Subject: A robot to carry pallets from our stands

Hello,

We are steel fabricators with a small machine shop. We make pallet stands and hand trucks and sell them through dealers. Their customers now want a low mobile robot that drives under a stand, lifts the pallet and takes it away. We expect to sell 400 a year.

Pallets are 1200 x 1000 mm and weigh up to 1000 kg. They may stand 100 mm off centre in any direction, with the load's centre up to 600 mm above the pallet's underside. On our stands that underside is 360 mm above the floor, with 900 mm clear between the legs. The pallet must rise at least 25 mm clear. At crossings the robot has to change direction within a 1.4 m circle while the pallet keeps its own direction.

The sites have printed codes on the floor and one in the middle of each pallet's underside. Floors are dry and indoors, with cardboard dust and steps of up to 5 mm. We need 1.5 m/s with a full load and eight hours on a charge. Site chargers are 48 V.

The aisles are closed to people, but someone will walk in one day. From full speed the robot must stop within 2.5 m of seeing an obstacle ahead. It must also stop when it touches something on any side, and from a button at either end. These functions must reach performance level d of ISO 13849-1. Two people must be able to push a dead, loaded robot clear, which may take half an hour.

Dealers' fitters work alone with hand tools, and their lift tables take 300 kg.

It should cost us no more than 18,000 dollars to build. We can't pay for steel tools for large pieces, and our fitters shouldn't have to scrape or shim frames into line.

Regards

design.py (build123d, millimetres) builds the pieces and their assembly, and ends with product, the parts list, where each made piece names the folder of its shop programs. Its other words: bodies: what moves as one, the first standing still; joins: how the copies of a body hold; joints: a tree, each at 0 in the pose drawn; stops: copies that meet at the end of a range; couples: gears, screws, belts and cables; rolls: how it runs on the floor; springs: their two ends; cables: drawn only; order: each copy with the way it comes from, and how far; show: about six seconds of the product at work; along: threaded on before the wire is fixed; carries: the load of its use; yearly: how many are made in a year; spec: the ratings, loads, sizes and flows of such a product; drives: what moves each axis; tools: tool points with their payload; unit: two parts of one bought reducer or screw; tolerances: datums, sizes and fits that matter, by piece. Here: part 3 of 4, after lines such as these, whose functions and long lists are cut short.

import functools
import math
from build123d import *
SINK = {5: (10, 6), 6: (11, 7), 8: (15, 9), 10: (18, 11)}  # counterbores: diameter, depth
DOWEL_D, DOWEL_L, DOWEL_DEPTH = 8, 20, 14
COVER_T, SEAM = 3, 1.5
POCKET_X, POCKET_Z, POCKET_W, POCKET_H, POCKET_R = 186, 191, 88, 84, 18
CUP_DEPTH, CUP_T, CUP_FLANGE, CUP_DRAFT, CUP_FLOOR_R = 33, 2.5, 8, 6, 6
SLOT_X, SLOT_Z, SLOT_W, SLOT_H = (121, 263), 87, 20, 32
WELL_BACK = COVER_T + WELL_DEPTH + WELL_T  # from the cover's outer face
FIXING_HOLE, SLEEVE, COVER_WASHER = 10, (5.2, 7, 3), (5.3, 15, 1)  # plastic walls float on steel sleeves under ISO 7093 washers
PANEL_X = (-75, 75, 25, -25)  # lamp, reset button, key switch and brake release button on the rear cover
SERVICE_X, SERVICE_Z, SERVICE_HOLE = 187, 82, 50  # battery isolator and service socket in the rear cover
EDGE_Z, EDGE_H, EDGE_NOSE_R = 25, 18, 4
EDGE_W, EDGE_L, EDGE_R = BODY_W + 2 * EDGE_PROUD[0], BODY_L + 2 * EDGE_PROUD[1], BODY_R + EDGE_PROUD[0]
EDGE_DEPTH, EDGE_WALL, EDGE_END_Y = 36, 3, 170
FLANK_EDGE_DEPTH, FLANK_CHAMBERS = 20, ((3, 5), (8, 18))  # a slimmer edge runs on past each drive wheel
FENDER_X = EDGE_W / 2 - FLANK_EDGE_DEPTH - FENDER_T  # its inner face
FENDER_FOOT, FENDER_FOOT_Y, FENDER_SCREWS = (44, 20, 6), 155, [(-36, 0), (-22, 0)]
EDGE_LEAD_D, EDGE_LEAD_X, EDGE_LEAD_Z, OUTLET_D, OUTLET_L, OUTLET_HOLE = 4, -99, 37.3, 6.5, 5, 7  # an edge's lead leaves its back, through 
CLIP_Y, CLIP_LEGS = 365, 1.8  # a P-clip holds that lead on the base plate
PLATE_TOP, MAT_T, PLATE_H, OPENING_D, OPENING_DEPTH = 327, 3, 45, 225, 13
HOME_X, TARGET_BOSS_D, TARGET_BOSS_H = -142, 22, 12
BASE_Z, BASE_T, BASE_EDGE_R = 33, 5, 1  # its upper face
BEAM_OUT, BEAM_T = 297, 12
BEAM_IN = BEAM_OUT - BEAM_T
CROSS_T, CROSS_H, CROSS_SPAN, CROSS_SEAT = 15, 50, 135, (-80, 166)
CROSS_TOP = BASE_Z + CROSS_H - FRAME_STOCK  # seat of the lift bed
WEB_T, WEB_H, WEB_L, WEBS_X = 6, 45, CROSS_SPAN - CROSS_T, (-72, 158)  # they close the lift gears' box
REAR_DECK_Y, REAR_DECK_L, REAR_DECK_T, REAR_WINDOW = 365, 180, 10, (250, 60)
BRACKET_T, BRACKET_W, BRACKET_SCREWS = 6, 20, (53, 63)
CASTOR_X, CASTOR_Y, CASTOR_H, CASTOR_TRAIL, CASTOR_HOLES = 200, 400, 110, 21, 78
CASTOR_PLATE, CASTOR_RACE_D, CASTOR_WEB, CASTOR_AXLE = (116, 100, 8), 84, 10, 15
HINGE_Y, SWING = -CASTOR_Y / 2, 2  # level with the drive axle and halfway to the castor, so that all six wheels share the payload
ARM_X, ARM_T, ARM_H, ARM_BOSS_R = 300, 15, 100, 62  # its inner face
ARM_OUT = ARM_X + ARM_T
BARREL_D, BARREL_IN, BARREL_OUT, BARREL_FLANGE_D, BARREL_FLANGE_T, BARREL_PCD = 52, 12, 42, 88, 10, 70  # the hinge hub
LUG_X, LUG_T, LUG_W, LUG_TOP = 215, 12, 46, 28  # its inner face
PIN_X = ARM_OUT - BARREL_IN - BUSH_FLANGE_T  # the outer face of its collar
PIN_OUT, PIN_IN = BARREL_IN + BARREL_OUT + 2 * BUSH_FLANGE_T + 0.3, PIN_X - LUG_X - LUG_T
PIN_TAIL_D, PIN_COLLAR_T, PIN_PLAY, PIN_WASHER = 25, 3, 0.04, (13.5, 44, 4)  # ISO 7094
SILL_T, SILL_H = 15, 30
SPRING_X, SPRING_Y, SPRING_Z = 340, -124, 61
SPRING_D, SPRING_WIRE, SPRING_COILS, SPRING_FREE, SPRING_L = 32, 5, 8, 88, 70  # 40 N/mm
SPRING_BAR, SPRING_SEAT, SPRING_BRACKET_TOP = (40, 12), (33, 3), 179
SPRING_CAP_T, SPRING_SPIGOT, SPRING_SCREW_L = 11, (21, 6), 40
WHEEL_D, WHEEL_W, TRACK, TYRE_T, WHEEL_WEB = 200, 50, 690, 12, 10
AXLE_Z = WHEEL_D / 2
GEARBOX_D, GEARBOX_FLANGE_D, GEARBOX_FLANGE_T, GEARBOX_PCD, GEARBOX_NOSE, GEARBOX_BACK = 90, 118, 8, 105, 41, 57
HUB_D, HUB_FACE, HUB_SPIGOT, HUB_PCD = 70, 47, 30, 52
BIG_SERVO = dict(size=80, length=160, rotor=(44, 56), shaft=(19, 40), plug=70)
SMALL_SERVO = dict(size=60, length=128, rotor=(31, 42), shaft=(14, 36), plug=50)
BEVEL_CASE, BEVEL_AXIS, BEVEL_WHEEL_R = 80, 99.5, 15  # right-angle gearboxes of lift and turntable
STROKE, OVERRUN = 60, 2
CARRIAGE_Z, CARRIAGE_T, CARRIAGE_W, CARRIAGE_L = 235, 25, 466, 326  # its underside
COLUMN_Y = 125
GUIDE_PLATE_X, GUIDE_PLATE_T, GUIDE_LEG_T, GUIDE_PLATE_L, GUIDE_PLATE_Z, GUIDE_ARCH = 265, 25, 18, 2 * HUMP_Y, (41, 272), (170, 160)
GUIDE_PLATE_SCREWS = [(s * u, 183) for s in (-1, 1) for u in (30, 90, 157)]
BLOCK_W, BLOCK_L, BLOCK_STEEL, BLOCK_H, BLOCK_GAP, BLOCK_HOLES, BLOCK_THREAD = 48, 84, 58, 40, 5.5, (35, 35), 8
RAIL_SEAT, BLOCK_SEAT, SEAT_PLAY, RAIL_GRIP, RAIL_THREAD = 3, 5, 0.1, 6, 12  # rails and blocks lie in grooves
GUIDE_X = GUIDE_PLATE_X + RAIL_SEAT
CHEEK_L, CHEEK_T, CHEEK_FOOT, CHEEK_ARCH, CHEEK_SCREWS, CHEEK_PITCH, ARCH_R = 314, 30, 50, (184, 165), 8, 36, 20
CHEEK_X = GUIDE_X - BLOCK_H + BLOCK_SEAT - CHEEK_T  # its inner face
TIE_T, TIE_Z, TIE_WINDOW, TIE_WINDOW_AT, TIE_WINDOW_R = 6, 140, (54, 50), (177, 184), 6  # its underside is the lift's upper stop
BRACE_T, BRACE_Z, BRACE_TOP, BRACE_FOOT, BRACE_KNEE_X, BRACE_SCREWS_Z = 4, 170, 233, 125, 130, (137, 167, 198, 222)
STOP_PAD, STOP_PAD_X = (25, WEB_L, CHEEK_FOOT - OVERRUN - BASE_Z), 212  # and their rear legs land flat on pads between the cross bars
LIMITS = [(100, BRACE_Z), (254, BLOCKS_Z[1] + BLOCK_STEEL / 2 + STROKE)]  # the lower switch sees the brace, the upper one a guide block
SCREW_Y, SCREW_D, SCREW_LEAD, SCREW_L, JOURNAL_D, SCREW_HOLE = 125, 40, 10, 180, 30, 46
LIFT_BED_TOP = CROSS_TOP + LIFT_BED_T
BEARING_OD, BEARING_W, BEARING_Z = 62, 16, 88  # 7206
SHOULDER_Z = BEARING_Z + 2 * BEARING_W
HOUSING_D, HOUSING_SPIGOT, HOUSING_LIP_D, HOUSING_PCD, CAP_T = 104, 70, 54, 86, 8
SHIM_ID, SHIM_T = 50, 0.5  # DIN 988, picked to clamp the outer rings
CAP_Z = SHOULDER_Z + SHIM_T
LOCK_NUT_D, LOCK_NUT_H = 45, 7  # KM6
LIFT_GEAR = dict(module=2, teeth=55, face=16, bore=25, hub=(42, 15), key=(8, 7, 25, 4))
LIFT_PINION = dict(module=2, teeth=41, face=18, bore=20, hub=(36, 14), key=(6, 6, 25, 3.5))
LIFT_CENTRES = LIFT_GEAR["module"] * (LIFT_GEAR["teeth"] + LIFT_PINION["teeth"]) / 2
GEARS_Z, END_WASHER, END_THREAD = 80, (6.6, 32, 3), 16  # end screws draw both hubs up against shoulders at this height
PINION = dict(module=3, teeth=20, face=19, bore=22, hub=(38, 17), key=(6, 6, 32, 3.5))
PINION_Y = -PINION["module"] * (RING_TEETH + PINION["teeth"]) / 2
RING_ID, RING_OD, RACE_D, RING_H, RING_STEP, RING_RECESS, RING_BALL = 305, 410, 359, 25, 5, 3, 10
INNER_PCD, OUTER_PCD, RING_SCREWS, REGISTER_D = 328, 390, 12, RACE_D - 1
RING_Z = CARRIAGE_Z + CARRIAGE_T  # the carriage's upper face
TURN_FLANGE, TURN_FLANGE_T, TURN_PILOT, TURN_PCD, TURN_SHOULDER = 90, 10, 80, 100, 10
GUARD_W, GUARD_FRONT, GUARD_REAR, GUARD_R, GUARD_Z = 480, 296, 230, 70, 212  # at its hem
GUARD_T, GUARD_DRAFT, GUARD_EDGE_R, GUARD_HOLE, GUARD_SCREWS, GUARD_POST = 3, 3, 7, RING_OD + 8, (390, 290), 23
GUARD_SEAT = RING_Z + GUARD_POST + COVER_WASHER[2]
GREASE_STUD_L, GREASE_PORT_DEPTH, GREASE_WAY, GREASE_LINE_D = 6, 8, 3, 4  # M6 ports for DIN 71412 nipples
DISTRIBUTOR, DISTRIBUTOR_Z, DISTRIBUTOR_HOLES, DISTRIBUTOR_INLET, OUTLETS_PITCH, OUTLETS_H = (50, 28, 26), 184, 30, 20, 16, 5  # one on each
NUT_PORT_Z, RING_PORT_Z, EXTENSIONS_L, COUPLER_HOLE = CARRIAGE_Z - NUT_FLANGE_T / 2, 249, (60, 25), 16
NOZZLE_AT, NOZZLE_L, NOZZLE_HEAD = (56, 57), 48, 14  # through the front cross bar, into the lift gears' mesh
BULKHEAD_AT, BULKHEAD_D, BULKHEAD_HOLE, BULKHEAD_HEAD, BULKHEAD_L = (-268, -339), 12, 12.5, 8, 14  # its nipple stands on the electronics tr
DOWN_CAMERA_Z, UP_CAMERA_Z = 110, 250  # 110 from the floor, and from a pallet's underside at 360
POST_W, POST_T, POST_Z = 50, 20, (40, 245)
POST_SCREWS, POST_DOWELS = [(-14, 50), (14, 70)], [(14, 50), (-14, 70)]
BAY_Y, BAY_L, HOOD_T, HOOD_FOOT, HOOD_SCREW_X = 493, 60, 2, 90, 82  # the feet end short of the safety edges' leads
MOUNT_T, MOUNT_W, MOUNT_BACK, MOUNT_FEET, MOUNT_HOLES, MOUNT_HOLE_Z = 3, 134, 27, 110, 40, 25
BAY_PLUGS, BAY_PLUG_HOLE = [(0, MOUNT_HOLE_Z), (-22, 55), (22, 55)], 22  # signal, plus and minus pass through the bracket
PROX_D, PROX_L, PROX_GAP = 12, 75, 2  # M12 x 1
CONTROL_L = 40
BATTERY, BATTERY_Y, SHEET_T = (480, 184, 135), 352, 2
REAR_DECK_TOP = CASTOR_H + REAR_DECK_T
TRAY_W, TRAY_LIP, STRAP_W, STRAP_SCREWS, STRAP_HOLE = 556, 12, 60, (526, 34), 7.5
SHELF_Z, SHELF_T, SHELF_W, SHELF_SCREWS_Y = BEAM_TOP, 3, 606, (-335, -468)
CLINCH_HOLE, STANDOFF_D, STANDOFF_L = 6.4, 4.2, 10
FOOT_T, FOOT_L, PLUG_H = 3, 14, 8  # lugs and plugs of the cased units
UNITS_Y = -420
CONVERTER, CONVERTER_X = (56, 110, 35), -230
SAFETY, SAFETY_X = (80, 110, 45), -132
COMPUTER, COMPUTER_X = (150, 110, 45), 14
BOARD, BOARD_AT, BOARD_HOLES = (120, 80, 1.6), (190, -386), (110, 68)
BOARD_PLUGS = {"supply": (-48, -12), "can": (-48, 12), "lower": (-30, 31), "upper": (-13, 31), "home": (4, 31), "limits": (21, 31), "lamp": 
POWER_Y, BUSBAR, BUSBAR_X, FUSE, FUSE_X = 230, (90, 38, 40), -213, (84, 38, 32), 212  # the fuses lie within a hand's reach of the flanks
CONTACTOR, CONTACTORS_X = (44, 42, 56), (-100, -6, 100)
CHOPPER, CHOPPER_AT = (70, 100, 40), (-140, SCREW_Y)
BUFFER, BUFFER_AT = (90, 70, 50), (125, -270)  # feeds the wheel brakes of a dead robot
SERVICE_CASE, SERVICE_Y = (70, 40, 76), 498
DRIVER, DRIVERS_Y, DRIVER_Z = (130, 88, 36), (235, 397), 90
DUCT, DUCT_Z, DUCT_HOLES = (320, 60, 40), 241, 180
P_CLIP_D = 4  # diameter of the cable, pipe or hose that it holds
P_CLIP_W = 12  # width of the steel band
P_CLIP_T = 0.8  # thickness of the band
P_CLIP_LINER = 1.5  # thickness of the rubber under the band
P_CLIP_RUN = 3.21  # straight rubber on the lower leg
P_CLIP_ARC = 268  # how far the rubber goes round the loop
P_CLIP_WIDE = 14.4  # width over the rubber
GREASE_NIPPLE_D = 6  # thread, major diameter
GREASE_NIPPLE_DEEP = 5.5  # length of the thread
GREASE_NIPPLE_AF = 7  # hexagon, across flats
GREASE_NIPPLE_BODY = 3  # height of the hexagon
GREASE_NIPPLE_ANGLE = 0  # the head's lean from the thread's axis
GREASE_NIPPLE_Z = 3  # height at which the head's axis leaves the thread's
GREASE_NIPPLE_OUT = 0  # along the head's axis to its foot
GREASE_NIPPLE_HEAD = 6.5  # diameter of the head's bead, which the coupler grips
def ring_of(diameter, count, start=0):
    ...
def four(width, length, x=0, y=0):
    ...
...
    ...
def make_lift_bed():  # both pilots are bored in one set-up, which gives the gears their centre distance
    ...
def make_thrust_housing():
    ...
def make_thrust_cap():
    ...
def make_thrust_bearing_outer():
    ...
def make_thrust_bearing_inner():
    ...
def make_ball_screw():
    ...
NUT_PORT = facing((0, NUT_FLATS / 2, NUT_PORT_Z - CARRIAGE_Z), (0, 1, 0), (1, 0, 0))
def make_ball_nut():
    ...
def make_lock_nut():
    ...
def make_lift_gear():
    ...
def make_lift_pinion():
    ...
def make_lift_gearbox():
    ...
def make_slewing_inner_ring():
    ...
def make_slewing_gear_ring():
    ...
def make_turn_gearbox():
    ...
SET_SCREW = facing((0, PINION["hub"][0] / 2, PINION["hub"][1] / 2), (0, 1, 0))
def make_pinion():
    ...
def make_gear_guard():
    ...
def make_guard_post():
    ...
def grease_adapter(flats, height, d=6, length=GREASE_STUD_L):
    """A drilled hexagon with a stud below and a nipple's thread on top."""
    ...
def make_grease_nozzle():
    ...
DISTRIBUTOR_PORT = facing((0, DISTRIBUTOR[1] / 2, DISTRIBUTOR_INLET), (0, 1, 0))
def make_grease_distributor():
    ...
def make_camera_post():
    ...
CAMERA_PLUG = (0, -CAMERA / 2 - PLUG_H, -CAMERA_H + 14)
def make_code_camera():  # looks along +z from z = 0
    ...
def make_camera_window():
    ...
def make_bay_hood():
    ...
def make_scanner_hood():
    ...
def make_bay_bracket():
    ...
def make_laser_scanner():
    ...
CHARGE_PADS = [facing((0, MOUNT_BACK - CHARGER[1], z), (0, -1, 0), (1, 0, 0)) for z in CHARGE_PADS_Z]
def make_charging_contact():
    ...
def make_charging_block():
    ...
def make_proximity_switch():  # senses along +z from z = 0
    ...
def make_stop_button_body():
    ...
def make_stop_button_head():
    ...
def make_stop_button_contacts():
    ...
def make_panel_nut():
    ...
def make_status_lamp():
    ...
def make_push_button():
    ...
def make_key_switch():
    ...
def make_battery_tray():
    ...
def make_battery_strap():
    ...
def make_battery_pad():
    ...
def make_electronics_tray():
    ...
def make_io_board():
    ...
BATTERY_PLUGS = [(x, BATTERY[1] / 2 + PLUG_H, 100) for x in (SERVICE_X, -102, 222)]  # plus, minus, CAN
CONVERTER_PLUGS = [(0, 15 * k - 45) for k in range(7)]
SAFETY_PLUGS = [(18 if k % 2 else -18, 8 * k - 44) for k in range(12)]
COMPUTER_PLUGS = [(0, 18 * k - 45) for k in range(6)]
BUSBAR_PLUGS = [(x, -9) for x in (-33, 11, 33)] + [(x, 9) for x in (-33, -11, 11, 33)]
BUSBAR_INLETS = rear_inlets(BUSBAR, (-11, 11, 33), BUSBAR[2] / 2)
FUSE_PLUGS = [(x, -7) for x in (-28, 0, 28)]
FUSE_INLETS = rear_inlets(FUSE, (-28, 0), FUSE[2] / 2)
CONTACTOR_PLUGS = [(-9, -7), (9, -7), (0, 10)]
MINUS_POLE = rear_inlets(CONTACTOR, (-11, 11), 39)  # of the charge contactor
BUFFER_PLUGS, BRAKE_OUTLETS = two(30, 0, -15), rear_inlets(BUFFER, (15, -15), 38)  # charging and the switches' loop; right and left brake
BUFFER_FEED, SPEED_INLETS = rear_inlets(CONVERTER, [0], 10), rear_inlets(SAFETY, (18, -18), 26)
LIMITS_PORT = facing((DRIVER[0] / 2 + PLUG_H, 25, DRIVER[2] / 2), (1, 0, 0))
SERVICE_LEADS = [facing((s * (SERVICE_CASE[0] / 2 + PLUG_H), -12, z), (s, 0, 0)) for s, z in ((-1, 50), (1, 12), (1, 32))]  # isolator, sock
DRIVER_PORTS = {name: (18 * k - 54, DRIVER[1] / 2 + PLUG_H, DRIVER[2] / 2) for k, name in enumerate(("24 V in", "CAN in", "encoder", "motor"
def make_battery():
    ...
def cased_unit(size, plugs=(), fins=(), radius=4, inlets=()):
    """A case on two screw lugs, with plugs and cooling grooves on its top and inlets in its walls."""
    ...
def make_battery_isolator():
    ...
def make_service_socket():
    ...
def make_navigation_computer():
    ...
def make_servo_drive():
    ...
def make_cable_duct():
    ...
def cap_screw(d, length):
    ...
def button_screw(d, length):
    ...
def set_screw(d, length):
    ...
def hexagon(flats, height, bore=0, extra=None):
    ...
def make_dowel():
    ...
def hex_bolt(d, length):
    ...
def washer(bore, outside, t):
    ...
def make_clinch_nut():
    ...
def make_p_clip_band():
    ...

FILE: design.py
def make_p_clip_liner():
    r = P_CLIP_D / 2 + P_CLIP_LINER  # the band's inside
    zl = r + P_CLIP_T
    with BuildPart() as liner:
        with BuildSketch(Plane.YZ) as channel:  # a channel that grips the band's edges
            with Locations((0, (P_CLIP_T + P_CLIP_LINER - 0.8) / 2)):
                Rectangle(P_CLIP_WIDE, P_CLIP_T + P_CLIP_LINER + 0.8)
            with Locations((0, P_CLIP_T / 2)):
                Rectangle(P_CLIP_W + 0.1, P_CLIP_T + 0.1, mode=Mode.SUBTRACT)
            with Locations((0, -0.5)):
                Rectangle(P_CLIP_W - 4, 1.2, mode=Mode.SUBTRACT)
        extrude(amount=P_CLIP_RUN)
        revolve(channel.sketch, axis=Axis((0, 0, zl), (0, 1, 0)), revolution_arc=P_CLIP_ARC)
        split(bisect_by=Plane.XY)  # the screw presses the lips flat on the face below
    return liner.part


def make_grease_nipple_nipple():
    lean = math.radians(GREASE_NIPPLE_ANGLE)
    along = (math.sin(lean), 0, math.cos(lean))
    with BuildPart() as nipple:
        Cylinder(GREASE_NIPPLE_D / 2, GREASE_NIPPLE_DEEP, align=(Align.CENTER, Align.CENTER, Align.MAX))
        chamfer(nipple.edges().group_by(Axis.Z)[0], 0.6)
        with BuildSketch():
            RegularPolygon(GREASE_NIPPLE_AF / 2, 6, major_radius=False, rotation=30)  # a flat faces +x
        extrude(amount=GREASE_NIPPLE_BODY)
        with BuildSketch(Plane(origin=(0, 0, GREASE_NIPPLE_Z), x_dir=(along[2], 0, -along[0]), z_dir=(0, -1, 0))):  # half the head
            f = GREASE_NIPPLE_OUT
            Polygon((0, 0), (3, 0), (3, f), (2.45, f + 1.4), (2.45, f + 2.8), (GREASE_NIPPLE_HEAD / 2, f + 3.8), (GREASE_NIPPLE_HEAD / 2, f + 4.9), (1.6, f + 7.5), (0, f + 7.5), align=None)
        revolve(axis=Axis((0, 0, GREASE_NIPPLE_Z), along))
        with Locations(Plane(origin=(0, 0, GREASE_NIPPLE_Z), x_dir=(along[2], 0, -along[0]), z_dir=along).offset(GREASE_NIPPLE_OUT + 7.5)):
            Cylinder(1, 1, mode=Mode.SUBTRACT)
            with Locations((0, 0, -0.9)):
                Sphere(0.9)  # the ball that closes it
        with Locations((0, 0, -GREASE_NIPPLE_DEEP)):
            Cylinder(1.25, GREASE_NIPPLE_DEEP + GREASE_NIPPLE_Z, align=(Align.CENTER, Align.CENTER, Align.MIN), mode=Mode.SUBTRACT)
    return nipple.part


# ---- Places
UP, DOWN, LEFT, RIGHT, FRONT, BACK = (0, 0, 1), (0, 0, -1), (-1, 0, 0), (1, 0, 0), (0, -1, 0), (0, 1, 0)
OVER = Rot(180, 0, 0)
ENDS = [Location(), Rot(0, 0, 180)]  # front and rear, or right and left
FLANK = facing((0, 0, 0), RIGHT, BACK)
GUIDES = [end * FLANK for end in ENDS]
DRIVES = [facing((s * ARM_X, 0, AXLE_Z), (s, 0, 0), BACK) for s in (1, -1)]
DRIVE_MOTORS = [facing((s * (ARM_X - GEARBOX_BACK), 0, AXLE_Z), (s, 0, 0), FRONT) for s in (1, -1)]
DRIVERS = [flank * Pos(s * y, DRIVER_Z, BEAM_OUT) for y in DRIVERS_Y for flank, s in zip(GUIDES, (1, -1))]  # right wheel, left wheel, lift, turntable
CASTORS = [Pos(x, y, CASTOR_H) for y in (-CASTOR_Y, CASTOR_Y) for x in (CASTOR_X, -CASTOR_X)]
HINGES = [facing((0, HINGE_Y, AXLE_Z), (s, 0, 0), (0, s, 0)) for s in (1, -1)]
PIN_ENDS = [hinge * end for hinge in HINGES for end in (Pos(0, 0, LUG_X) * OVER, Pos(0, 0, PIN_X + PIN_OUT))]
BUSHES = [hinge * end for hinge in HINGES for end in (Pos(0, 0, ARM_OUT - BARREL_IN) * OVER, Pos(0, 0, ARM_OUT + BARREL_OUT))]
SPRINGS = [Pos(s * SPRING_X, SPRING_Y) * end for s, end in zip((1, -1), ENDS)]
TIES, BRACE = [end * facing((0, -GUIDE_PLATE_L / 2, 0), FRONT, RIGHT) for end in ENDS], facing((0, -CHEEK_L / 2, 0), FRONT, RIGHT)
LIMIT_SWITCHES = [facing((x, -target - PROX_GAP, z), BACK) for (x, z), target in zip(LIMITS, (CHEEK_L / 2 + BRACE_T, COLUMN_Y + BLOCK_W / 2))]
SCREW, LIFT_DRIVE = Pos(0, SCREW_Y), Pos(LIFT_CENTRES, SCREW_Y)
LIFT_GEARS = [place * Pos(0, 0, GEARS_Z) * OVER for place in (SCREW, LIFT_DRIVE)]
GEAR_ENDS = [place * Pos(0, 0, gear_length(gear)) for place, gear in zip(LIFT_GEARS, (LIFT_GEAR, LIFT_PINION))]
LIFT_MOTOR = LIFT_DRIVE * Pos(0, 0, LIFT_BED_TOP) * motor_seat(BIG_SERVO)
CARRIAGE, TURN_DRIVE = Pos(0, 0, CARRIAGE_Z), Pos(0, PINION_Y, CARRIAGE_Z)
TURN_GEARBOX, PINION_SEAT = TURN_DRIVE * Rot(0, 0, 90) * OVER, TURN_DRIVE * Pos(0, 0, TURN_SHOULDER)
TURN_MOTOR = TURN_GEARBOX * motor_seat(SMALL_SERVO) * Rot(0, 0, -90)
PLATE = Pos(0, 0, PLATE_TOP) * OVER
HOME_SWITCH = Pos(HOME_X, 0, PLATE_TOP - TARGET_BOSS_H - 6 - PROX_GAP)
POST = facing((0, SCREW_Y - (CROSS_SPAN + CROSS_T) / 2, 0), FRONT, RIGHT)
CAMERAS = [Pos(0, 0, DOWN_CAMERA_Z) * Rot(0, 180, 0), Pos(0, 0, UP_CAMERA_Z)]
BAYS, HOODS = [[Pos(0, y, BASE_Z) * end for y, end in zip(places, ENDS)] for places in (MOUNTS_Y, HOODS_Y)]
BUSBAR_PLACE, FUSE_PLACE = Pos(BUSBAR_X, POWER_Y, BASE_Z), Pos(FUSE_X, POWER_Y, BASE_Z)
CONTACTORS, BUFFER_PLACE = [Pos(x, POWER_Y, BASE_Z) for x in CONTACTORS_X], Pos(*BUFFER_AT, BASE_Z)
ISOLATOR, SERVICE_SOCKET = Pos(SERVICE_X, SERVICE_Y, BASE_Z), Pos(-SERVICE_X, SERVICE_Y, BASE_Z)
CUPS = [end * on_end(POCKET_X) * on_wall(POCKET_Z) * Pos(0, 0, -COVER_T) for end in ENDS]
STOP_BUTTONS = [cup * Pos(0, 0, -CUP_DEPTH) for cup in CUPS]
CONTROLS = [ENDS[1] * on_end(x) * on_wall(POCKET_Z) for x in PANEL_X]
STATIONS = [end * place for end in ENDS for place in [on_end(s * x) for x in SLOT_X for s in (-1, 1)] + ON_FLANKS]
WELLS, CORNER_WELLS = [[end * place * on_wall(SLOT_Z) * Pos(0, 0, -COVER_T) * OVER for end in ENDS for place in places] for places in
                       ([on_end(s * SLOT_X[0]) for s in (-1, 1)] + ON_FLANKS, [on_end(s * SLOT_X[1]) for s in (-1, 1)])]
FIXINGS = [place * on_wall(SLOT_Z) * Pos(0, 0, -WELL_BACK) for place in STATIONS] + [Pos(x, y, GUARD_SEAT) for x, y in four(*GUARD_SCREWS)]
BATTERY_PLACE = Pos(0, BATTERY_Y, REAR_DECK_TOP + SHEET_T)
SHELF_TOP, BOARD_Z = SHELF_Z + SHELF_T, SHELF_Z + STANDOFF_L
CONVERTER_PLACE, SAFETY_PLACE = Pos(CONVERTER_X, UNITS_Y, SHELF_TOP), Pos(SAFETY_X, UNITS_Y, SHELF_TOP)
DISTRIBUTORS = [flank * Pos(0, DISTRIBUTOR_Z, CHEEK_X + CHEEK_T) for flank in GUIDES]

EXTENSIONS = [SCREW * CARRIAGE * NUT_PORT, CARRIAGE * GALLERY[0][0]]
NOZZLE, BULKHEAD = POST * Pos(*NOZZLE_AT), Pos(*BULKHEAD_AT, SHELF_TOP)
NIPPLES = [*[place * DISTRIBUTOR_PORT for place in DISTRIBUTORS], *[place * Pos(0, 0, z) for place, z in zip(EXTENSIONS, EXTENSIONS_L)], BULKHEAD * Pos(0, 0, BULKHEAD_HEAD)]
CLIPS = [end * Pos(EDGE_LEAD_X, -CLIP_Y, BASE_Z) for end in ENDS]


def spread(places, points, z=0, turn=Location()):
    """A place at each point of a pattern, on each of the places."""
    return [place * Pos(x, y, z) * turn for place in places for x, y in points]


if __name__ == "__main__":
    HERE = [Location()]
    cross_bar, cross_web, hinge_lug, bumper_rail, cover_bracket = make_cross_bar(), make_cross_web(), make_hinge_lug(), make_bumper_rail(), make_cover_bracket()
    swing_arm, swing_plate, hinge_hub, hinge_bush, hinge_pin = make_swing_arm(), make_swing_plate(), make_hinge_hub(), make_hinge_bush(), make_hinge_pin()
    spring_bracket, spring_foot, spring_cap, rocker_spring = make_spring_bracket(), make_spring_foot(), make_spring_cap(), make_rocker_spring()
    castor_plate, castor_fork, castor_wheel = make_castor_plate(), make_castor_fork(), make_castor_wheel()
    drive_gearbox, drive_output, wheel_core, wheel_tyre = make_drive_gearbox(), make_drive_output(), make_wheel_core(), make_wheel_tyre()
    drive_motor, big_rotor = make_drive_motor(), servo_rotor(BIG_SERVO)
    guide_plate, guide_rail, guide_block, carriage_cheek, cross_tie = make_guide_plate(), make_guide_rail(), make_guide_block(), make_carriage_cheek(), make_cross_tie()
    stop_pad, window_edging, grease_distributor, grease_nipple = make_stop_pad(), make_window_edging(), make_grease_distributor(), make_grease_nipple_nipple()
    wheel_guard, wheel_guard_foot, flank_edge, clip_band, clip_liner = make_wheel_guard(), make_wheel_guard_foot(), make_flank_edge(), make_p_clip_band(), make_p_clip_liner()
    bearing_outer, bearing_inner, guard_post = make_thrust_bearing_outer(), make_thrust_bearing_inner(), make_guard_post()
    code_camera, proximity_switch, bay_bracket = make_code_camera(), make_proximity_switch(), make_bay_bracket()
    servo_drive, cable_duct, contactor = make_servo_drive(), make_cable_duct(), cased_unit(CONTACTOR, CONTACTOR_PLUGS, radius=12)
    safety_edge, stop_cup, panel_nut, charging_contact = make_safety_edge(), make_stop_cup(), make_panel_nut(), make_charging_contact()
    stop_body, stop_head, stop_contacts, push_button = make_stop_button_body(), make_stop_button_head(), make_stop_button_contacts(), make_push_button()
    screw_well, corner_screw_well, flank_bracket = make_screw_well(), make_corner_screw_well(), make_flank_bracket()
    dowel, clinch_nut, standoff, switch_nut = make_dowel(), make_clinch_nut(), tube(3, STANDOFF_D, 0, STANDOFF_L), hexagon(18, 6, PROX_D)

    assembly = Compound(children=[
        Pos(0, 0, BASE_Z - BASE_T) * make_base_plate(),  # Base plate-1
        FLANK * Pos(0, 0, BEAM_IN) * make_right_side_beam(),  # Right side beam-1
        FLANK * Pos(0, 0, -BEAM_OUT) * make_left_side_beam(),  # Left side beam-1
        *[Pos(0, SCREW_Y + s * CROSS_SPAN / 2, BASE_Z) * cross_bar for s in (-1, 1)],  # Cross bar
        *[Pos(x, SCREW_Y, BASE_Z + WEB_H / 2) * cross_web for x in WEBS_X],  # Cross web
        *[place * stop_pad for place in spread([SCREW], two(2 * STOP_PAD_X)[::-1], BASE_Z + STOP_PAD[2] / 2)],  # Stop pad
        Pos(0, REAR_DECK_Y, CASTOR_H) * make_rear_deck(),  # Rear deck-1
        Pos(0, HINGE_Y, BASE_Z + SILL_H / 2) * make_hinge_sill(),  # Hinge sill-1
        *[hinge * Pos(0, 0, LUG_X) * hinge_lug for hinge in HINGES],  # Hinge lug
        *[place * Pos(0, 0, SPRING_BRACKET_TOP) * spring_bracket for place in SPRINGS],  # Spring bracket
        *[end * Pos(0, 0, EDGE_Z) * bumper_rail for end in ENDS],  # Bumper rail
        *[place * cover_bracket for place in STATIONS[:4] + STATIONS[6:]],  # Cover bracket
        *[place * flank_bracket for place in ON_FLANKS],  # Flank bracket
        *[place * cap_screw(5, 12) for place in spread(HERE, BRACKET_TAPS, BASE_Z + BRACKET_T)],  # Flank bracket screw
        *[end * Pos(FENDER_X, 0, EDGE_Z) * wheel_guard for end in ENDS],  # Wheel guard
        *[end * Pos(FENDER_X, s * FENDER_FOOT_Y, BASE_Z) * wheel_guard_foot for end in ENDS for s in (-1, 1)],  # Wheel guard foot
        *[place * cap_screw(5, 12) for place in spread(HERE, FENDER_TAPS, BASE_Z + FENDER_FOOT[2])],  # Wheel guard screw

        *[hinge * Pos(0, 0, PIN_X) * hinge_pin for hinge in HINGES],  # Hinge pin
        *[place * washer(*PIN_WASHER) for place in PIN_ENDS],  # Pin washer
        *[place * hex_bolt(12, 25) for place in spread(PIN_ENDS, [(0, 0)], PIN_WASHER[2])],  # Pin bolt
        *[FLANK * Pos(0, AXLE_Z, x) * swing_arm for x in (ARM_X, -ARM_OUT)],  # Swing arm
        *[place * end * swing_plate for place, end in zip(CASTORS, ENDS)],  # Swing plate
        *[place * Pos(0, 0, SPRING_Z + SPRING_SEAT[1]) * spring_foot for place in SPRINGS],  # Spring foot
        *[hinge * Pos(0, 0, ARM_OUT) * hinge_hub for hinge in HINGES],  # Hinge hub
        *[place * cap_screw(8, 20) for place in spread(HINGES, BARREL_HOLES, ARM_OUT + BARREL_FLANGE_T)],  # Hub screw
        *[place * hinge_bush for place in BUSHES],  # Hinge bush
        *[place * Pos(0, 0, SPRING_Z) * rocker_spring for place in SPRINGS],  # Rocker spring
        *[place * Pos(0, 0, SPRING_Z + SPRING_L) * spring_cap for place in SPRINGS],  # Spring cap
        *[place * Pos(0, 0, SPRING_BRACKET_TOP) * cap_screw(12, SPRING_SCREW_L) for place in SPRINGS],  # Preload screw
        *[place * castor_plate for place in CASTORS],  # Castor plate
        *[place * castor_fork for place in CASTORS],  # Castor fork
        *[place * CASTOR_AXIS * turn * castor_wheel for place in CASTORS for turn in (Location(), OVER)],  # Castor wheel
        *[place * hex_bolt(8, 16) for place in spread(CASTORS, four(CASTOR_HOLES, CASTOR_HOLES), -CASTOR_PLATE[2], OVER)],  # Castor bolt

        *[place * drive_gearbox for place in DRIVES],  # Drive gearbox
        *[place * drive_output for place in DRIVES],  # Drive output
        *[place * drive_motor for place in DRIVE_MOTORS],  # Drive motor
        *[place * big_rotor for place in DRIVE_MOTORS],  # Drive rotor
        *[place * cap_screw(6, 25) for place in spread(DRIVES, GEARBOX_HOLES, ARM_T)],  # Drive gearbox screw
        *[place * wheel_core for place in DRIVES],  # Wheel core
        *[place * wheel_tyre for place in DRIVES],  # Wheel tyre
        *[place * cap_screw(8, 20) for place in spread(DRIVES, ring_of(HUB_PCD, 6), HUB_FACE + WHEEL_WEB)],  # Wheel screw

        *[place * Pos(0, 0, GUIDE_PLATE_X) * guide_plate for place in GUIDES],  # Guide plate
        *[place * guide_rail for place in spread(GUIDES, RAILS, GUIDE_X)],  # Guide rail
        *[place * guide_block for place in spread(GUIDES, BLOCKS, GUIDE_X)],  # Guide block
        *[place * Pos(0, 0, CHEEK_X) * carriage_cheek for place in GUIDES],  # Carriage cheek
        *[place * cap_screw(6, 16) for place in spread(GUIDES, GUIDE_HOLES, GUIDE_X + RAIL_GRIP)],  # Rail screw
        *[place * cap_screw(6, 25) for place in spread(GUIDES, BLOCK_SCREWS, CHEEK_X + SINK[6][1], OVER)],  # Block screw
        *[place * cap_screw(10, 30) for place in spread(GUIDES, GUIDE_PLATE_SCREWS, BEAM_OUT)],  # Guide plate screw
        BRACE * make_carriage_brace(),  # Carriage brace-1
        *[place * button_screw(8, 16) for place in spread([BRACE], BRACE_HOLES, BRACE_T)],  # Brace screw
        *[place * cross_tie for place in TIES],  # Cross tie
        *[place * cap_screw(8, 20) for place in spread(TIES, TIE_HOLES, TIE_T)],  # Tie screw
        *[place * dowel for place in spread(TIES, TIE_DOWELS, -DOWEL_L / 2)],  # Tie dowel
        *[place * window_edging for place in spread(TIES[1:], TIE_WINDOWS)],  # Window edging
        *[place * proximity_switch for place in LIMIT_SWITCHES],  # Limit switch
        *[place * switch_nut for place in spread(TIES[:1], LIMITS, TIE_T)],  # Switch nut

        SCREW * Pos(0, 0, CROSS_TOP) * make_lift_bed(),  # Lift bed-1
        *[place * cap_screw(8, 25) for place in spread([SCREW], LIFT_BED_HOLES, LIFT_BED_TOP)],  # Lift bed screw
        *[place * dowel for place in spread([SCREW], LIFT_BED_DOWELS, CROSS_TOP - DOWEL_L / 2)],  # Lift bed dowel
        SCREW * Pos(0, 0, LIFT_BED_TOP) * make_thrust_housing(),  # Thrust housing-1
        *[SCREW * Pos(0, 0, BEARING_Z + k * BEARING_W) * bearing_outer for k in (0, 1)],  # Thrust bearing outer ring
        *[SCREW * Pos(0, 0, BEARING_Z + k * BEARING_W) * bearing_inner for k in (0, 1)],  # Thrust bearing inner ring
        SCREW * Pos(0, 0, SHOULDER_Z) * tube(SHIM_ID, BEARING_OD, 0, SHIM_T),  # Bearing shim-1
        SCREW * Pos(0, 0, CAP_Z) * make_thrust_cap(),  # Thrust cap-1
        *[place * cap_screw(8, 45) for place in spread([SCREW], ring_of(HOUSING_PCD, 6), CAP_Z + CAP_T)],  # Thrust cap screw
        SCREW * Pos(0, 0, SHOULDER_Z) * make_ball_screw(),  # Ball screw-1
        SCREW * CARRIAGE * make_ball_nut(),  # Ball nut-1
        SCREW * Pos(0, 0, BEARING_Z - LOCK_NUT_H) * make_lock_nut(),  # Lock nut-1
        LIFT_GEARS[0] * parallel_key(LIFT_GEAR),  # Lift gear key-1
        LIFT_GEARS[0] * make_lift_gear(),  # Lift gear-1
        LIFT_GEARS[1] * parallel_key(LIFT_PINION),  # Lift pinion key-1
        LIFT_GEARS[1] * make_lift_pinion(),  # Lift pinion-1
        *[place * washer(*END_WASHER) for place in GEAR_ENDS],  # End washer
        *[place * Pos(0, 0, END_WASHER[2]) * cap_screw(6, 16) for place in GEAR_ENDS],  # End screw
        LIFT_DRIVE * Pos(0, 0, LIFT_BED_TOP) * make_lift_gearbox(),  # Lift gearbox-1
        LIFT_DRIVE * Pos(0, 0, LIFT_BED_TOP) * bevel_output(LIFT_PINION, LIFT_BED_TOP - GEARS_Z),  # Lift output-1
        LIFT_MOTOR * servo_stator(BIG_SERVO),  # Lift motor-1
        LIFT_MOTOR * big_rotor,  # Lift rotor-1
        *[place * cap_screw(6, 20) for place in spread([LIFT_DRIVE], LIFT_HOLES, CROSS_TOP, OVER)],  # Lift gearbox screw

        CARRIAGE * make_carriage(),  # Carriage-1
        *[place * cap_screw(10, 35) for place in spread(HERE, CHEEK_HOLES, RING_Z - SINK[10][1])],  # Carriage screw
        *[place * cap_screw(8, 25) for place in spread([SCREW], NUT_HOLES, RING_Z - RING_RECESS - SINK[8][1])],  # Nut flange screw
        TURN_GEARBOX * make_turn_gearbox(),  # Turn gearbox-1
        TURN_DRIVE * OVER * bevel_output(PINION, TURN_SHOULDER),  # Turn output-1
        TURN_MOTOR * servo_stator(SMALL_SERVO),  # Turn motor-1
        TURN_MOTOR * servo_rotor(SMALL_SERVO),  # Turn rotor-1
        *[place * cap_screw(6, 25) for place in spread([TURN_DRIVE], TURN_HOLES, CARRIAGE_T - SINK[6][1])],  # Turn gearbox screw
        PINION_SEAT * parallel_key(PINION),  # Pinion key-1
        PINION_SEAT * make_pinion(),  # Pinion-1
        PINION_SEAT * SET_SCREW * set_screw(5, 8),  # Pinion set screw-1
        Pos(0, 0, RING_Z) * make_slewing_inner_ring(),  # Slewing inner ring-1
        Pos(0, 0, RING_Z) * make_slewing_gear_ring(),  # Slewing gear ring-1
        *[place * cap_screw(8, 35) for place in spread(HERE, ring_of(INNER_PCD, RING_SCREWS, 15), RING_Z + RING_H - SINK[8][1])],  # Ring screw
        *[place * guard_post for place in spread(HERE, four(*GUARD_SCREWS), RING_Z)],  # Guard post
        *[place * washer(*COVER_WASHER) for place in spread(HERE, four(*GUARD_SCREWS), RING_Z + GUARD_POST)],  # Guard washer
        Pos(0, 0, GUARD_Z) * make_gear_guard(),  # Gear guard-1
        HOME_SWITCH * proximity_switch,  # Home switch-1
        Pos(HOME_X, 0, RING_Z - RING_RECESS) * Rot(0, 0, 30) * switch_nut,  # Switch nut-3
        PLATE * make_lifting_plate(),  # Lifting plate-1
        PLATE * Pos(HOME_X, 0, TARGET_BOSS_H) * cap_screw(6, 10),  # Home target screw-1
        *[place * cap_screw(10, 45) for place in spread(HERE, ring_of(OUTER_PCD, RING_SCREWS), PLATE_TOP - SINK[10][1])],  # Plate screw
        Pos(0, 0, PLATE_TOP) * make_mat(),  # Mat-1
        Pos(0, 0, PLATE_TOP - OPENING_DEPTH) * make_camera_window(),  # Camera window-1

        *[place * grease_distributor for place in DISTRIBUTORS],  # Grease distributor
        *[place * cap_screw(5, 30) for place in spread(DISTRIBUTORS, two(DISTRIBUTOR_HOLES), DISTRIBUTOR[2] - SINK[5][1])],  # Distributor screw
        EXTENSIONS[0] * grease_adapter(9, EXTENSIONS_L[0]),  # Long grease extension-1
        EXTENSIONS[1] * grease_adapter(9, EXTENSIONS_L[1]),  # Short grease extension-1
        NOZZLE * make_grease_nozzle(),  # Grease nozzle-1
        BULKHEAD * grease_adapter(17, BULKHEAD_HEAD, BULKHEAD_D, BULKHEAD_L),  # Grease bulkhead-1
        BULKHEAD * Pos(0, 0, -SHELF_T) * OVER * switch_nut,  # Bulkhead nut-1
        *[place * grease_nipple for place in NIPPLES],  # Grease nipple

        POST * make_camera_post(),  # Camera post-1
        *[place * dowel for place in spread([POST], POST_DOWELS, -DOWEL_L / 2)],  # Post dowel
        *[place * cap_screw(8, 35) for place in spread([POST], POST_SCREWS, POST_T)],  # Post screw
        *[place * code_camera for place in CAMERAS],  # Code camera
        *[place * cap_screw(5, 30) for place in spread([POST], POST_CAMERA_HOLES, 0, OVER)],  # Camera screw
        *[place * bay_bracket for place in BAYS],  # Bay bracket
        BAYS[0] * make_laser_scanner(),  # Laser scanner-1
        BAYS[1] * make_charging_block(),  # Charging block-1
        *[BAYS[1] * place * charging_contact for place in CHARGE_PADS],  # Charging contact
        *[bay * facing((x, MOUNT_BACK + MOUNT_T, MOUNT_HOLE_Z), BACK) * cap_screw(5, 12) for bay in BAYS for x, _ in two(MOUNT_HOLES)],  # Bay unit screw
        *[place * cap_screw(5, 8) for place in spread(HERE, MOUNT_TAPS, BASE_Z + MOUNT_T)],  # Bay bracket screw
        HOODS[0] * make_scanner_hood(),  # Scanner hood-1
        HOODS[1] * make_bay_hood(),  # Bay hood-1
        *[place * cap_screw(5, 8) for place in spread(HERE, HOOD_TAPS, BASE_Z + HOOD_T)],  # Hood screw

        BUSBAR_PLACE * cased_unit(BUSBAR, BUSBAR_PLUGS, inlets=BUSBAR_INLETS),  # Distribution block-1
        FUSE_PLACE * cased_unit(FUSE, FUSE_PLUGS, inlets=FUSE_INLETS),  # Fuse holder-1
        Pos(*CHOPPER_AT, BASE_Z) * cased_unit(CHOPPER, [(0, 0)], (-26, -18, 18, 26)),  # Brake chopper-1
        ISOLATOR * make_battery_isolator(),  # Battery isolator-1
        SERVICE_SOCKET * make_service_socket(),  # Service socket-1
        *[place * contactor for place in CONTACTORS[:2]],  # Contactor
        CONTACTORS[2] * cased_unit(CONTACTOR, CONTACTOR_PLUGS, inlets=MINUS_POLE),  # Charge contactor-1
        BUFFER_PLACE * cased_unit(BUFFER, BUFFER_PLUGS, inlets=BRAKE_OUTLETS),  # Brake release supply-1
        *[place * cap_screw(5, 8) for place in spread(HERE, POWER_TAPS, BASE_Z + FOOT_T)],  # Power unit screw
        *[place * servo_drive for place in DRIVERS],  # Servo driver
        *[place * cap_screw(5, 12) for place in spread(DRIVERS, feet(DRIVER), FOOT_T)],  # Driver screw
        *[place * Pos(0, DUCT_Z, GUIDE_PLATE_X + GUIDE_PLATE_T) * cable_duct for place in GUIDES],  # Cable duct
        *[place * cap_screw(5, 12) for place in spread(GUIDES, two(DUCT_HOLES, 0, DUCT_Z), GUIDE_PLATE_X + GUIDE_PLATE_T + 2)],  # Duct screw
        Pos(0, BATTERY_Y, REAR_DECK_TOP) * make_battery_tray(),  # Battery tray-1
        BATTERY_PLACE * make_battery(),  # Battery-1
        BATTERY_PLACE * Pos(0, 0, BATTERY[2]) * make_battery_pad(),  # Battery pad-1
        BATTERY_PLACE * make_battery_strap(),  # Battery strap-1
        *[place * cap_screw(6, 16) for place in spread([BATTERY_PLACE], four(*STRAP_SCREWS), SHEET_T)],  # Strap screw
        Pos(0, 0, SHELF_Z) * make_electronics_tray(),  # Electronics tray-1
        *[place * clinch_nut for place in spread(HERE, SHELF_NUTS, SHELF_Z, OVER)],  # Clinch nut
        *[place * standoff for place in spread(HERE, four(*BOARD_HOLES, *BOARD_AT), SHELF_Z)],  # Standoff
        *[place * cap_screw(5, 12) for place in spread(HERE, SHELF_HOLES, SHELF_TOP)],  # Tray screw
        CONVERTER_PLACE * cased_unit(CONVERTER, CONVERTER_PLUGS, (-20, -12, 12, 20), inlets=BUFFER_FEED),  # Converter-1
        SAFETY_PLACE * cased_unit(SAFETY, SAFETY_PLUGS, inlets=SPEED_INLETS),  # Safety controller-1
        Pos(COMPUTER_X, UNITS_Y, SHELF_TOP) * make_navigation_computer(),  # Navigation computer-1
        *[place * cap_screw(5, 8) for place in spread(HERE, SHELF_NUTS, SHELF_TOP + FOOT_T)],  # Control unit screw
        Pos(*BOARD_AT, BOARD_Z) * make_io_board(),  # IO board-1
        *[place * cap_screw(3, 6) for place in spread(HERE, four(*BOARD_HOLES, *BOARD_AT), BOARD_Z + BOARD[2])],  # Board screw

        *[end * Pos(0, 0, EDGE_Z) * safety_edge for end in ENDS],  # Safety edge
        *[end * Pos(EDGE_W / 2, 0, EDGE_Z) * flank_edge for end in ENDS],  # Flank edge
        *[place * clip_band for place in CLIPS],  # P-clip band
        *[place * clip_liner for place in CLIPS],  # P-clip liner
        *[place * cap_screw(5, 8) for place in spread(HERE, CLIP_TAPS, BASE_Z + CLIP_LEGS)],  # Clip screw
        ENDS[0] * make_front_cover(),  # Front cover-1
        ENDS[1] * make_rear_cover(),  # Rear cover-1
        *[place * OVER * stop_cup for place in CUPS],  # Stop cup
        *[place * stop_body for place in STOP_BUTTONS],  # Emergency stop body
        *[place * stop_head for place in STOP_BUTTONS],  # Emergency stop head
        *[place * Pos(0, 0, -CUP_T) * panel_nut for place in STOP_BUTTONS],  # Emergency stop nut
        *[place * stop_contacts for place in STOP_BUTTONS],  # Emergency stop contacts
        CONTROLS[0] * make_status_lamp(),  # Status lamp-1
        CONTROLS[1] * push_button,  # Reset button-1
        CONTROLS[2] * make_key_switch(),  # Key switch-1
        CONTROLS[3] * push_button,  # Brake release button-1

        *[place * Pos(0, 0, -COVER_T) * panel_nut for place in CONTROLS],  # Panel nut
        *[place * screw_well for place in WELLS],  # Screw well
        *[place * corner_screw_well for place in CORNER_WELLS],  # Corner screw well
        *[place * washer(*SLEEVE) for place in FIXINGS],  # Cover sleeve
        *[place * Pos(0, 0, SLEEVE[2]) * washer(*COVER_WASHER) for place in FIXINGS],  # Cover washer
        *[place * Pos(0, 0, SLEEVE[2] + COVER_WASHER[2]) * button_screw(5, 12) for place in FIXINGS],  # Cover screw
    ])


# ---- Harness
# Battery (25 mm2), charging, service (6 mm2) and key switch leads are single cores; every other cable holds all the cores of its unit, the return too.
# The drivers' supplies are flat twin cables of 10 mm2. Leads to the carriage and to the rockers lie in loops that give their travel.
# Ties, and the service loops behind the covers, aren't drawn
BEND = 3.5  # bend radius, in cable diameters
POWER, MINUS, MOTOR, ENCODER, SIGNAL, BUS, STOP = "red rubber", "black rubber", "#d96a12 rubber", "green rubber", "grey rubber", "#6b3fa0 rubber", "yellow rubber"
GREASE = "white plastic"  # polyamide grease line; its fittings on the guide blocks aren't drawn


def spot(place, point):
    return tuple((place * Pos(*point)).position)


def top_plugs(size, plugs, x, y, z):
    return [(x + u, y + v, z + size[2] + PLUG_H) for u, v in plugs]


def cable(d, finish, corners, riding=0, on="carriage"):
    """A cable in straight runs with round corners; its first points may ride on a moving body."""
    points = [Vector(c) for c in corners]
    ways = [(b - a).normalized() for a, b in zip(points, points[1:])]
    through = [(points[0], ways[0])]
    for p, a, b in zip(points[1:], ways, ways[1:]):
        back = BEND * d * math.tan(math.radians(a.get_angle(b)) / 2)
        through += [(p - a * back, a), (p + b * back, b)]
    through.append((points[-1], ways[-1]))
    return {"d": d, "finish": finish, "through": [[on if k < riding else "frame", list(p), list(way)] for k, (p, way) in enumerate(through)]}


def carried(d, finish, corners):
    """A cable that rides on the carriage from end to end."""
    return cable(d, finish, corners, 2 * len(corners))


def spanning(d, finish, moving, fixed):
    """A cable with a free span from the carriage to the frame."""
    first, second = carried(d, finish, moving), cable(d, finish, fixed)
    return {**first, "through": first["through"] + second["through"]}


def drop(end, z):
    """Down onto a plug from this height."""
    return [(*end[:2], z), end]


def rise(start, z):
    return drop(start, z)[::-1]


def hop(start, end, z, *via):
    """Up from one plug, level at this height by way of some points, and down onto another."""
    return [*rise(start, z), *[(x, y, z) for x, y in via], *drop(end, z)]


def trunk(start, end, x, z):
    """From plug to plug along a lane in the ducts of one flank."""
    return hop(start, end, z, (x, start[1]), (x, end[1]))


AT_CONVERTER = top_plugs(CONVERTER, CONVERTER_PLUGS, CONVERTER_X, UNITS_Y, SHELF_TOP)
AT_SAFETY = top_plugs(SAFETY, SAFETY_PLUGS, SAFETY_X, UNITS_Y, SHELF_TOP)
AT_COMPUTER = top_plugs(COMPUTER, COMPUTER_PLUGS, COMPUTER_X, UNITS_Y, SHELF_TOP)
AT_BOARD = dict(zip(BOARD_PLUGS, top_plugs(BOARD, BOARD_PLUGS.values(), *BOARD_AT, BOARD_Z - 4)))
AT_BUSBAR, AT_FUSE = top_plugs(BUSBAR, BUSBAR_PLUGS, BUSBAR_X, POWER_Y, BASE_Z), top_plugs(FUSE, FUSE_PLUGS, FUSE_X, POWER_Y, BASE_Z)
AT_CONTACTOR = [top_plugs(CONTACTOR, CONTACTOR_PLUGS, x, POWER_Y, BASE_Z) for x in CONTACTORS_X]
AT_BATTERY = [spot(BATTERY_PLACE, p) for p in BATTERY_PLUGS]
AT_RIGHT, AT_LEFT, AT_LIFT, AT_TURN = [{name: spot(place, p) for name, p in DRIVER_PORTS.items()} for place in DRIVERS]
INTO_BUSBAR, INTO_FUSE = [spot(BUSBAR_PLACE, p.position) for p in BUSBAR_INLETS], [spot(FUSE_PLACE, p.position) for p in FUSE_INLETS]
AT_MINUS_POLE, INTO_SAFETY = [spot(CONTACTORS[2], p.position) for p in MINUS_POLE], [spot(SAFETY_PLACE, p.position) for p in SPEED_INLETS]
AT_BUFFER, FROM_BUFFER = top_plugs(BUFFER, BUFFER_PLUGS, *BUFFER_AT, BASE_Z), [spot(BUFFER_PLACE, p.position) for p in BRAKE_OUTLETS]
AT_BUFFER_FEED, AT_LIFT_LIMITS = spot(CONVERTER_PLACE, BUFFER_FEED[0].position), spot(DRIVERS[2], LIMITS_PORT.position)
AT_BRAKES, AT_SPEEDS = [[spot(place, plug.position) for place in DRIVE_MOTORS] for plug in (RELEASE_PLUG, SPEED_PLUG)]
AT_EDGES = [spot(end * Pos(0, 0, EDGE_Z) * EDGE_OUTLET, (0, 0, OUTLET_L)) for end in ENDS]
AT_ISOLATOR = [*top_plugs(SERVICE_CASE, [(0, 0)], SERVICE_X, SERVICE_Y, BASE_Z), spot(ISOLATOR, SERVICE_LEADS[0].position)]
AT_SOCKET = [spot(SERVICE_SOCKET, p.position) for p in SERVICE_LEADS[1:]]
AT_CHOPPER = top_plugs(CHOPPER, [(0, 0)], *CHOPPER_AT, BASE_Z)[0]
AT_WHEEL_MOTORS = [[spot(place, p) for p in servo_plugs(BIG_SERVO)] for place in DRIVE_MOTORS]
AT_LIFT_MOTOR, AT_TURN_MOTOR = [spot(LIFT_MOTOR, p) for p in servo_plugs(BIG_SERVO)], [spot(TURN_MOTOR, p) for p in servo_plugs(SMALL_SERVO)]
AT_LAMP, AT_RESET, AT_KEY, AT_RELEASE = [spot(place, (0, 0, -CONTROL_L)) for place in CONTROLS]
AT_KEY_BREAK = spot(CONTROLS[2], (0, -6, -CONTROL_L))
AT_STOPS = [spot(place, (5, 19, -39)) for place in STOP_BUTTONS]
AT_LIMITS = [spot(place, (0, 0, -PROX_L)) for place in LIMIT_SWITCHES]
AT_CAMERAS = [spot(place, CAMERA_PLUG) for place in CAMERAS]
AT_PILOT, *AT_CHARGER = [spot(BAYS[1], (x, MOUNT_BACK + PLUG_H, z)) for x, z in BAY_PLUGS]
AT_SCANNER = spot(BAYS[0], (0, MOUNT_BACK + PLUG_H, MOUNT_HOLE_Z))
LIFT_Z = LIFT_BED_TOP + BEVEL_AXIS
LANE_X, BAY_Z, EDGE_X, EDGE_MID = AT_RIGHT["motor"][0], BASE_Z + MOUNT_HOLE_Z, EDGE_W / 2 - FLANK_CHAMBERS[1][0], EDGE_Z + EDGE_H / 2
WHEEL_LANES = (194, -188)  # inside the carriage cheeks
NEIGHBOURS = [(AT_RIGHT, AT_LIFT), (AT_TURN, AT_LEFT)]  # the left drivers hang turned round, so their chain runs forward


def from_panel(start, y, z, aside=0):
    """Out of a control's back as far as y, and up to this height."""
    x, y0, z0 = start
    return [(x + aside, y0, z0), (x + aside, y, z0), (x + aside, y, z)]


def under_deck(x, z, end):
    """Forward between the rear castors, and into an inlet of the power row."""
    return [(x, 345, z), (end[0], 280, end[2]), end]


def to_rear_driver(s, x, driver):
    """The motor lead's way from beside the carriage cheek, round the battery's corner."""
    return [(x, 249, LIFT_Z), (s * 245, 249, LIFT_Z), (s * LANE_X, 320, LIFT_Z), *drop(driver["motor"], LIFT_Z)]


def to_rear_encoder(s, driver):
    return [(s * 160, -35, 203), (s * 160, 200, 203), (s * 272, 265, 203), (s * 272, 320, 203), (s * 272, driver["encoder"][1], 176), *drop(driver["encoder"], 176)]


def under_front_tie(d, finish, plug, z, y, top, onward):
    """From the turn motor over the hinge sill, and up at y. The frame holds it at half stroke, so the span is as long lowered as raised."""
    x, bend, held = plug[0], BEND * d + 1, z + STROKE / 2
    return spanning(d, finish, [*rise(plug, z), (x, PINION_Y + bend, z)], [(x, y - bend, held), (x, y, held), (x, y, top), *onward])


def block_line(flank, outlet, block):
    """From a distributor's outlet to the near port of a guide block."""
    side = math.copysign(1, block[0])
    start, end = spot(Pos(0, DISTRIBUTOR_Z, CHEEK_X + CHEEK_T), outlet.position), spot(Pos(*block, GUIDE_X), BLOCK_PORTS[side < 0].position)
    turn = 80 if end[1] < start[1] else 55  # the lower line goes down beside the drive unit
    return carried(GREASE_LINE_D, GREASE, [spot(flank, p) for p in (start, (side * turn, *start[1:]), (side * 80, *end[1:]), end)])


CABLES = [
    # drive rail
    cable(10, POWER, [AT_BATTERY[0], *drop(AT_ISOLATOR[0], AT_BATTERY[0][2])]),
    cable(10, POWER, [AT_ISOLATOR[1], (104, *AT_ISOLATOR[1][1:]), *under_deck(104, AT_ISOLATOR[1][2], INTO_FUSE[1])]),
    cable(10, MINUS, [AT_BATTERY[1], (-102, 490, AT_BATTERY[1][2]), (-90, 490, 70), *under_deck(-90, 70, INTO_BUSBAR[1])]),
    cable(10, POWER, hop(AT_FUSE[1], AT_CONTACTOR[1][1], 150)),
    cable(10, POWER, hop(AT_CONTACTOR[1][0], AT_CONTACTOR[0][1], 134)),
    cable(10, POWER, hop(AT_CONTACTOR[0][0], AT_BUSBAR[2], 134)),
    cable(8, POWER, hop(AT_BUSBAR[4], AT_LEFT["supply"], 174)),
    cable(8, POWER, hop(AT_BUSBAR[5], AT_RIGHT["supply"], 174, (-140, 250), (250, 250))),
    cable(8, POWER, [*rise(AT_BUSBAR[3], 158), (-257, 300, 158), (-257, AT_TURN["supply"][1], 174), *drop(AT_TURN["supply"], 174)]),
    cable(8, POWER, [*rise(AT_BUSBAR[6], 162), (-130, 250, 162), (257, 250, 162), (257, AT_LIFT["supply"][1], 174), *drop(AT_LIFT["supply"], 174)]),
    cable(8, POWER, hop(AT_BUSBAR[1], AT_CHOPPER, 112)),
    # charging rail
    cable(6, POWER, [AT_CHARGER[0], (22, 420, 88), (46, 280, 88), (46, 212, 88), (46, 212, 134), *drop(AT_CONTACTOR[2][0], 134)]),
    cable(6, POWER, hop(AT_CONTACTOR[2][1], AT_FUSE[0], 122)),
    cable(6, MINUS, [AT_CHARGER[1], (-22, 435, 88), (-22, 400, 72), (111, 300, 72), AT_MINUS_POLE[1]]),
    cable(6, MINUS, [AT_MINUS_POLE[0], (89, 284, 72), (-100, 284, 72), (-180, 280, 53), INTO_BUSBAR[2]]),
    cable(6, POWER, [AT_SOCKET[0], (-114, *AT_SOCKET[0][1:]), *under_deck(-114, 40, INTO_FUSE[0])]),
    cable(6, MINUS, [AT_SOCKET[1], (-114, *AT_SOCKET[1][1:]), *under_deck(-114, 65, INTO_BUSBAR[0])]),
    cable(3, SIGNAL, [AT_PILOT, (0, 400, BAY_Z), (58, 280, BAY_Z), (58, 240, BAY_Z), (58, 240, 112), *drop(spot(Pos(-3, 0), AT_CONTACTOR[2][2]), 112)]),
    # control rail
    cable(3, POWER, [*from_panel(AT_KEY, 472, 240, 4), (256, 472, 240), (262, 242, 240), (262, 242, 130), *drop(AT_FUSE[2], 115)]),
    cable(3, POWER, [*from_panel(AT_KEY, 472, 240, -4), (-301, 472, 240), (-301, AT_CONVERTER[5][1], 240), *drop(AT_CONVERTER[5], 240)]),
    cable(3, MINUS, trunk(AT_BUSBAR[0], AT_CONVERTER[6], -301, 218)),
    cable(4, POWER, hop(AT_CONVERTER[2], AT_SAFETY[4], 218)),
    cable(4, POWER, hop(AT_CONVERTER[1], AT_COMPUTER[0], 226, (-190, -476), (-40, -476))),
    cable(4, POWER, hop(AT_CONVERTER[0], AT_BOARD["supply"], 213, (-190, -484), (45, -484), (90, -440))),
    cable(4, POWER, hop(AT_CONVERTER[4], AT_TURN["24 V in"], 234, (-LANE_X, AT_CONVERTER[4][1]))),
    cable(4, POWER, hop(AT_CONVERTER[3], AT_RIGHT["24 V in"], 218, (-185, AT_CONVERTER[3][1]), (-185, -335), (LANE_X, -335))),
    *[cable(4, POWER, hop(first["24 V out"], second["24 V in"], 158)) for first, second in NEIGHBOURS],
    # brake release
    cable(4, POWER, [AT_BUFFER_FEED, (CONVERTER_X, -338, 159), (AT_BUFFER[0][0], -338, 159), *drop(AT_BUFFER[0], 159)]),
    cable(4, POWER, [*from_panel(AT_RELEASE, 478, 249, 4), (308, 478, 249), (308, -285, 249), (270, -285, 249), (270, -285, 108), *drop(AT_BUFFER[1], 108)]),
    cable(3, POWER, [*from_panel(AT_RELEASE, 480, 158, -4), *from_panel(AT_KEY_BREAK, 480, 158)[::-1]]),
    cable(4, POWER, [AT_BRAKES[0], (130, -75, AXLE_Z), (140, -170, 71), FROM_BUFFER[0]], 3, "right rocker"),
    cable(4, POWER, [AT_BRAKES[1], (-130, -75, AXLE_Z), (-130, -152, 36), (110, -152, 36), (110, -182, 71), FROM_BUFFER[1]], 3, "left rocker"),
    # motors with their brakes, and encoders
    *[cable(10, MOTOR, [motor[0], (motor[0][0], -92, AXLE_Z), (x, -92, 186), (x, driver["motor"][1], 186), *drop(driver["motor"], 186)], 3, f"{side} rocker")
      for side, driver, motor, x in zip(("right", "left"), (AT_RIGHT, AT_LEFT), AT_WHEEL_MOTORS, WHEEL_LANES)],
    *[cable(5, ENCODER, [motor[1], (motor[1][0], -64, AXLE_Z), (x, -64, 168), (x, 207, 168), *onward], 3, f"{side} rocker")
      for side, motor, x, onward in zip(("right", "left"), AT_WHEEL_MOTORS, WHEEL_LANES,
                                        ([(260, 207, 168), *drop(AT_RIGHT["encoder"], 168)], [(-272, 207, 162), (-272, 253, 162), *drop(AT_LEFT["encoder"], 162)]))],
    cable(10, MOTOR, [AT_LIFT_MOTOR[0], (180, 0, LIFT_Z), *to_rear_driver(1, 180, AT_LIFT)]),
    cable(5, ENCODER, [AT_LIFT_MOTOR[1], (160, *AT_LIFT_MOTOR[1][1:]), *to_rear_encoder(1, AT_LIFT)]),
    under_front_tie(7, MOTOR, AT_TURN_MOTOR[0], 72, -88, LIFT_Z, [(-174, -20, LIFT_Z), *to_rear_driver(-1, -174, AT_TURN)]),
    under_front_tie(5, ENCODER, AT_TURN_MOTOR[1], 76, -108, 203, to_rear_encoder(-1, AT_TURN)),
    # CAN, with the stop and torque-off loops between safety controller and drivers
    cable(4, BUS, hop(AT_COMPUTER[1], AT_SAFETY[3], 220)),
    cable(4, BUS, hop(AT_COMPUTER[2], AT_BOARD["can"], 220)),
    cable(5, BUS, hop(AT_SAFETY[10], AT_TURN["CAN in"], 226, (-LANE_X, AT_SAFETY[10][1]))),
    *[cable(5, BUS, hop(first["CAN out"], second["CAN in"], 168)) for first, second in NEIGHBOURS],
    cable(5, BUS, hop(AT_LEFT["CAN out"], AT_RIGHT["CAN in"], 176)),
    cable(4, BUS, [AT_BATTERY[2], (222, 470, 222), (302, 470, 222), (302, -320, 222), (100, -320, 222), *drop(AT_COMPUTER[3], 222)]),
    # stop circuit
    cable(4, STOP, hop(AT_STOPS[0], AT_SAFETY[1], 242)),
    cable(4, STOP, trunk(AT_STOPS[1], AT_SAFETY[6], -301, 249)),
    cable(4, STOP, [*from_panel(AT_RESET, 478, 249), (-308, 478, 249), (-308, AT_SAFETY[5][1], 249), *drop(AT_SAFETY[5], 249)]),
    cable(EDGE_LEAD_D, STOP, [AT_EDGES[0], (EDGE_LEAD_X, -315, EDGE_LEAD_Z), (EDGE_LEAD_X, -315, 230), (EDGE_LEAD_X, AT_SAFETY[2][1], 230), *drop(AT_SAFETY[2], 230)]),
    cable(EDGE_LEAD_D, STOP, [AT_EDGES[1], (-EDGE_LEAD_X, 335, EDGE_LEAD_Z), (-53, 275, EDGE_LEAD_Z),
                              *hop((-53, 238, EDGE_LEAD_Z), AT_SAFETY[0], 219, (-85, 249), (-322, 249), (-322, AT_SAFETY[0][1]))]),
    *[cable(3, STOP, [(s * (EDGE_X - inset), s * (y - EDGE_END_Y), EDGE_MID) for inset, y in ((0, -30), (5, -20), (5, 20), (0, 30))]) for s in (1, -1)],  # inside the edges
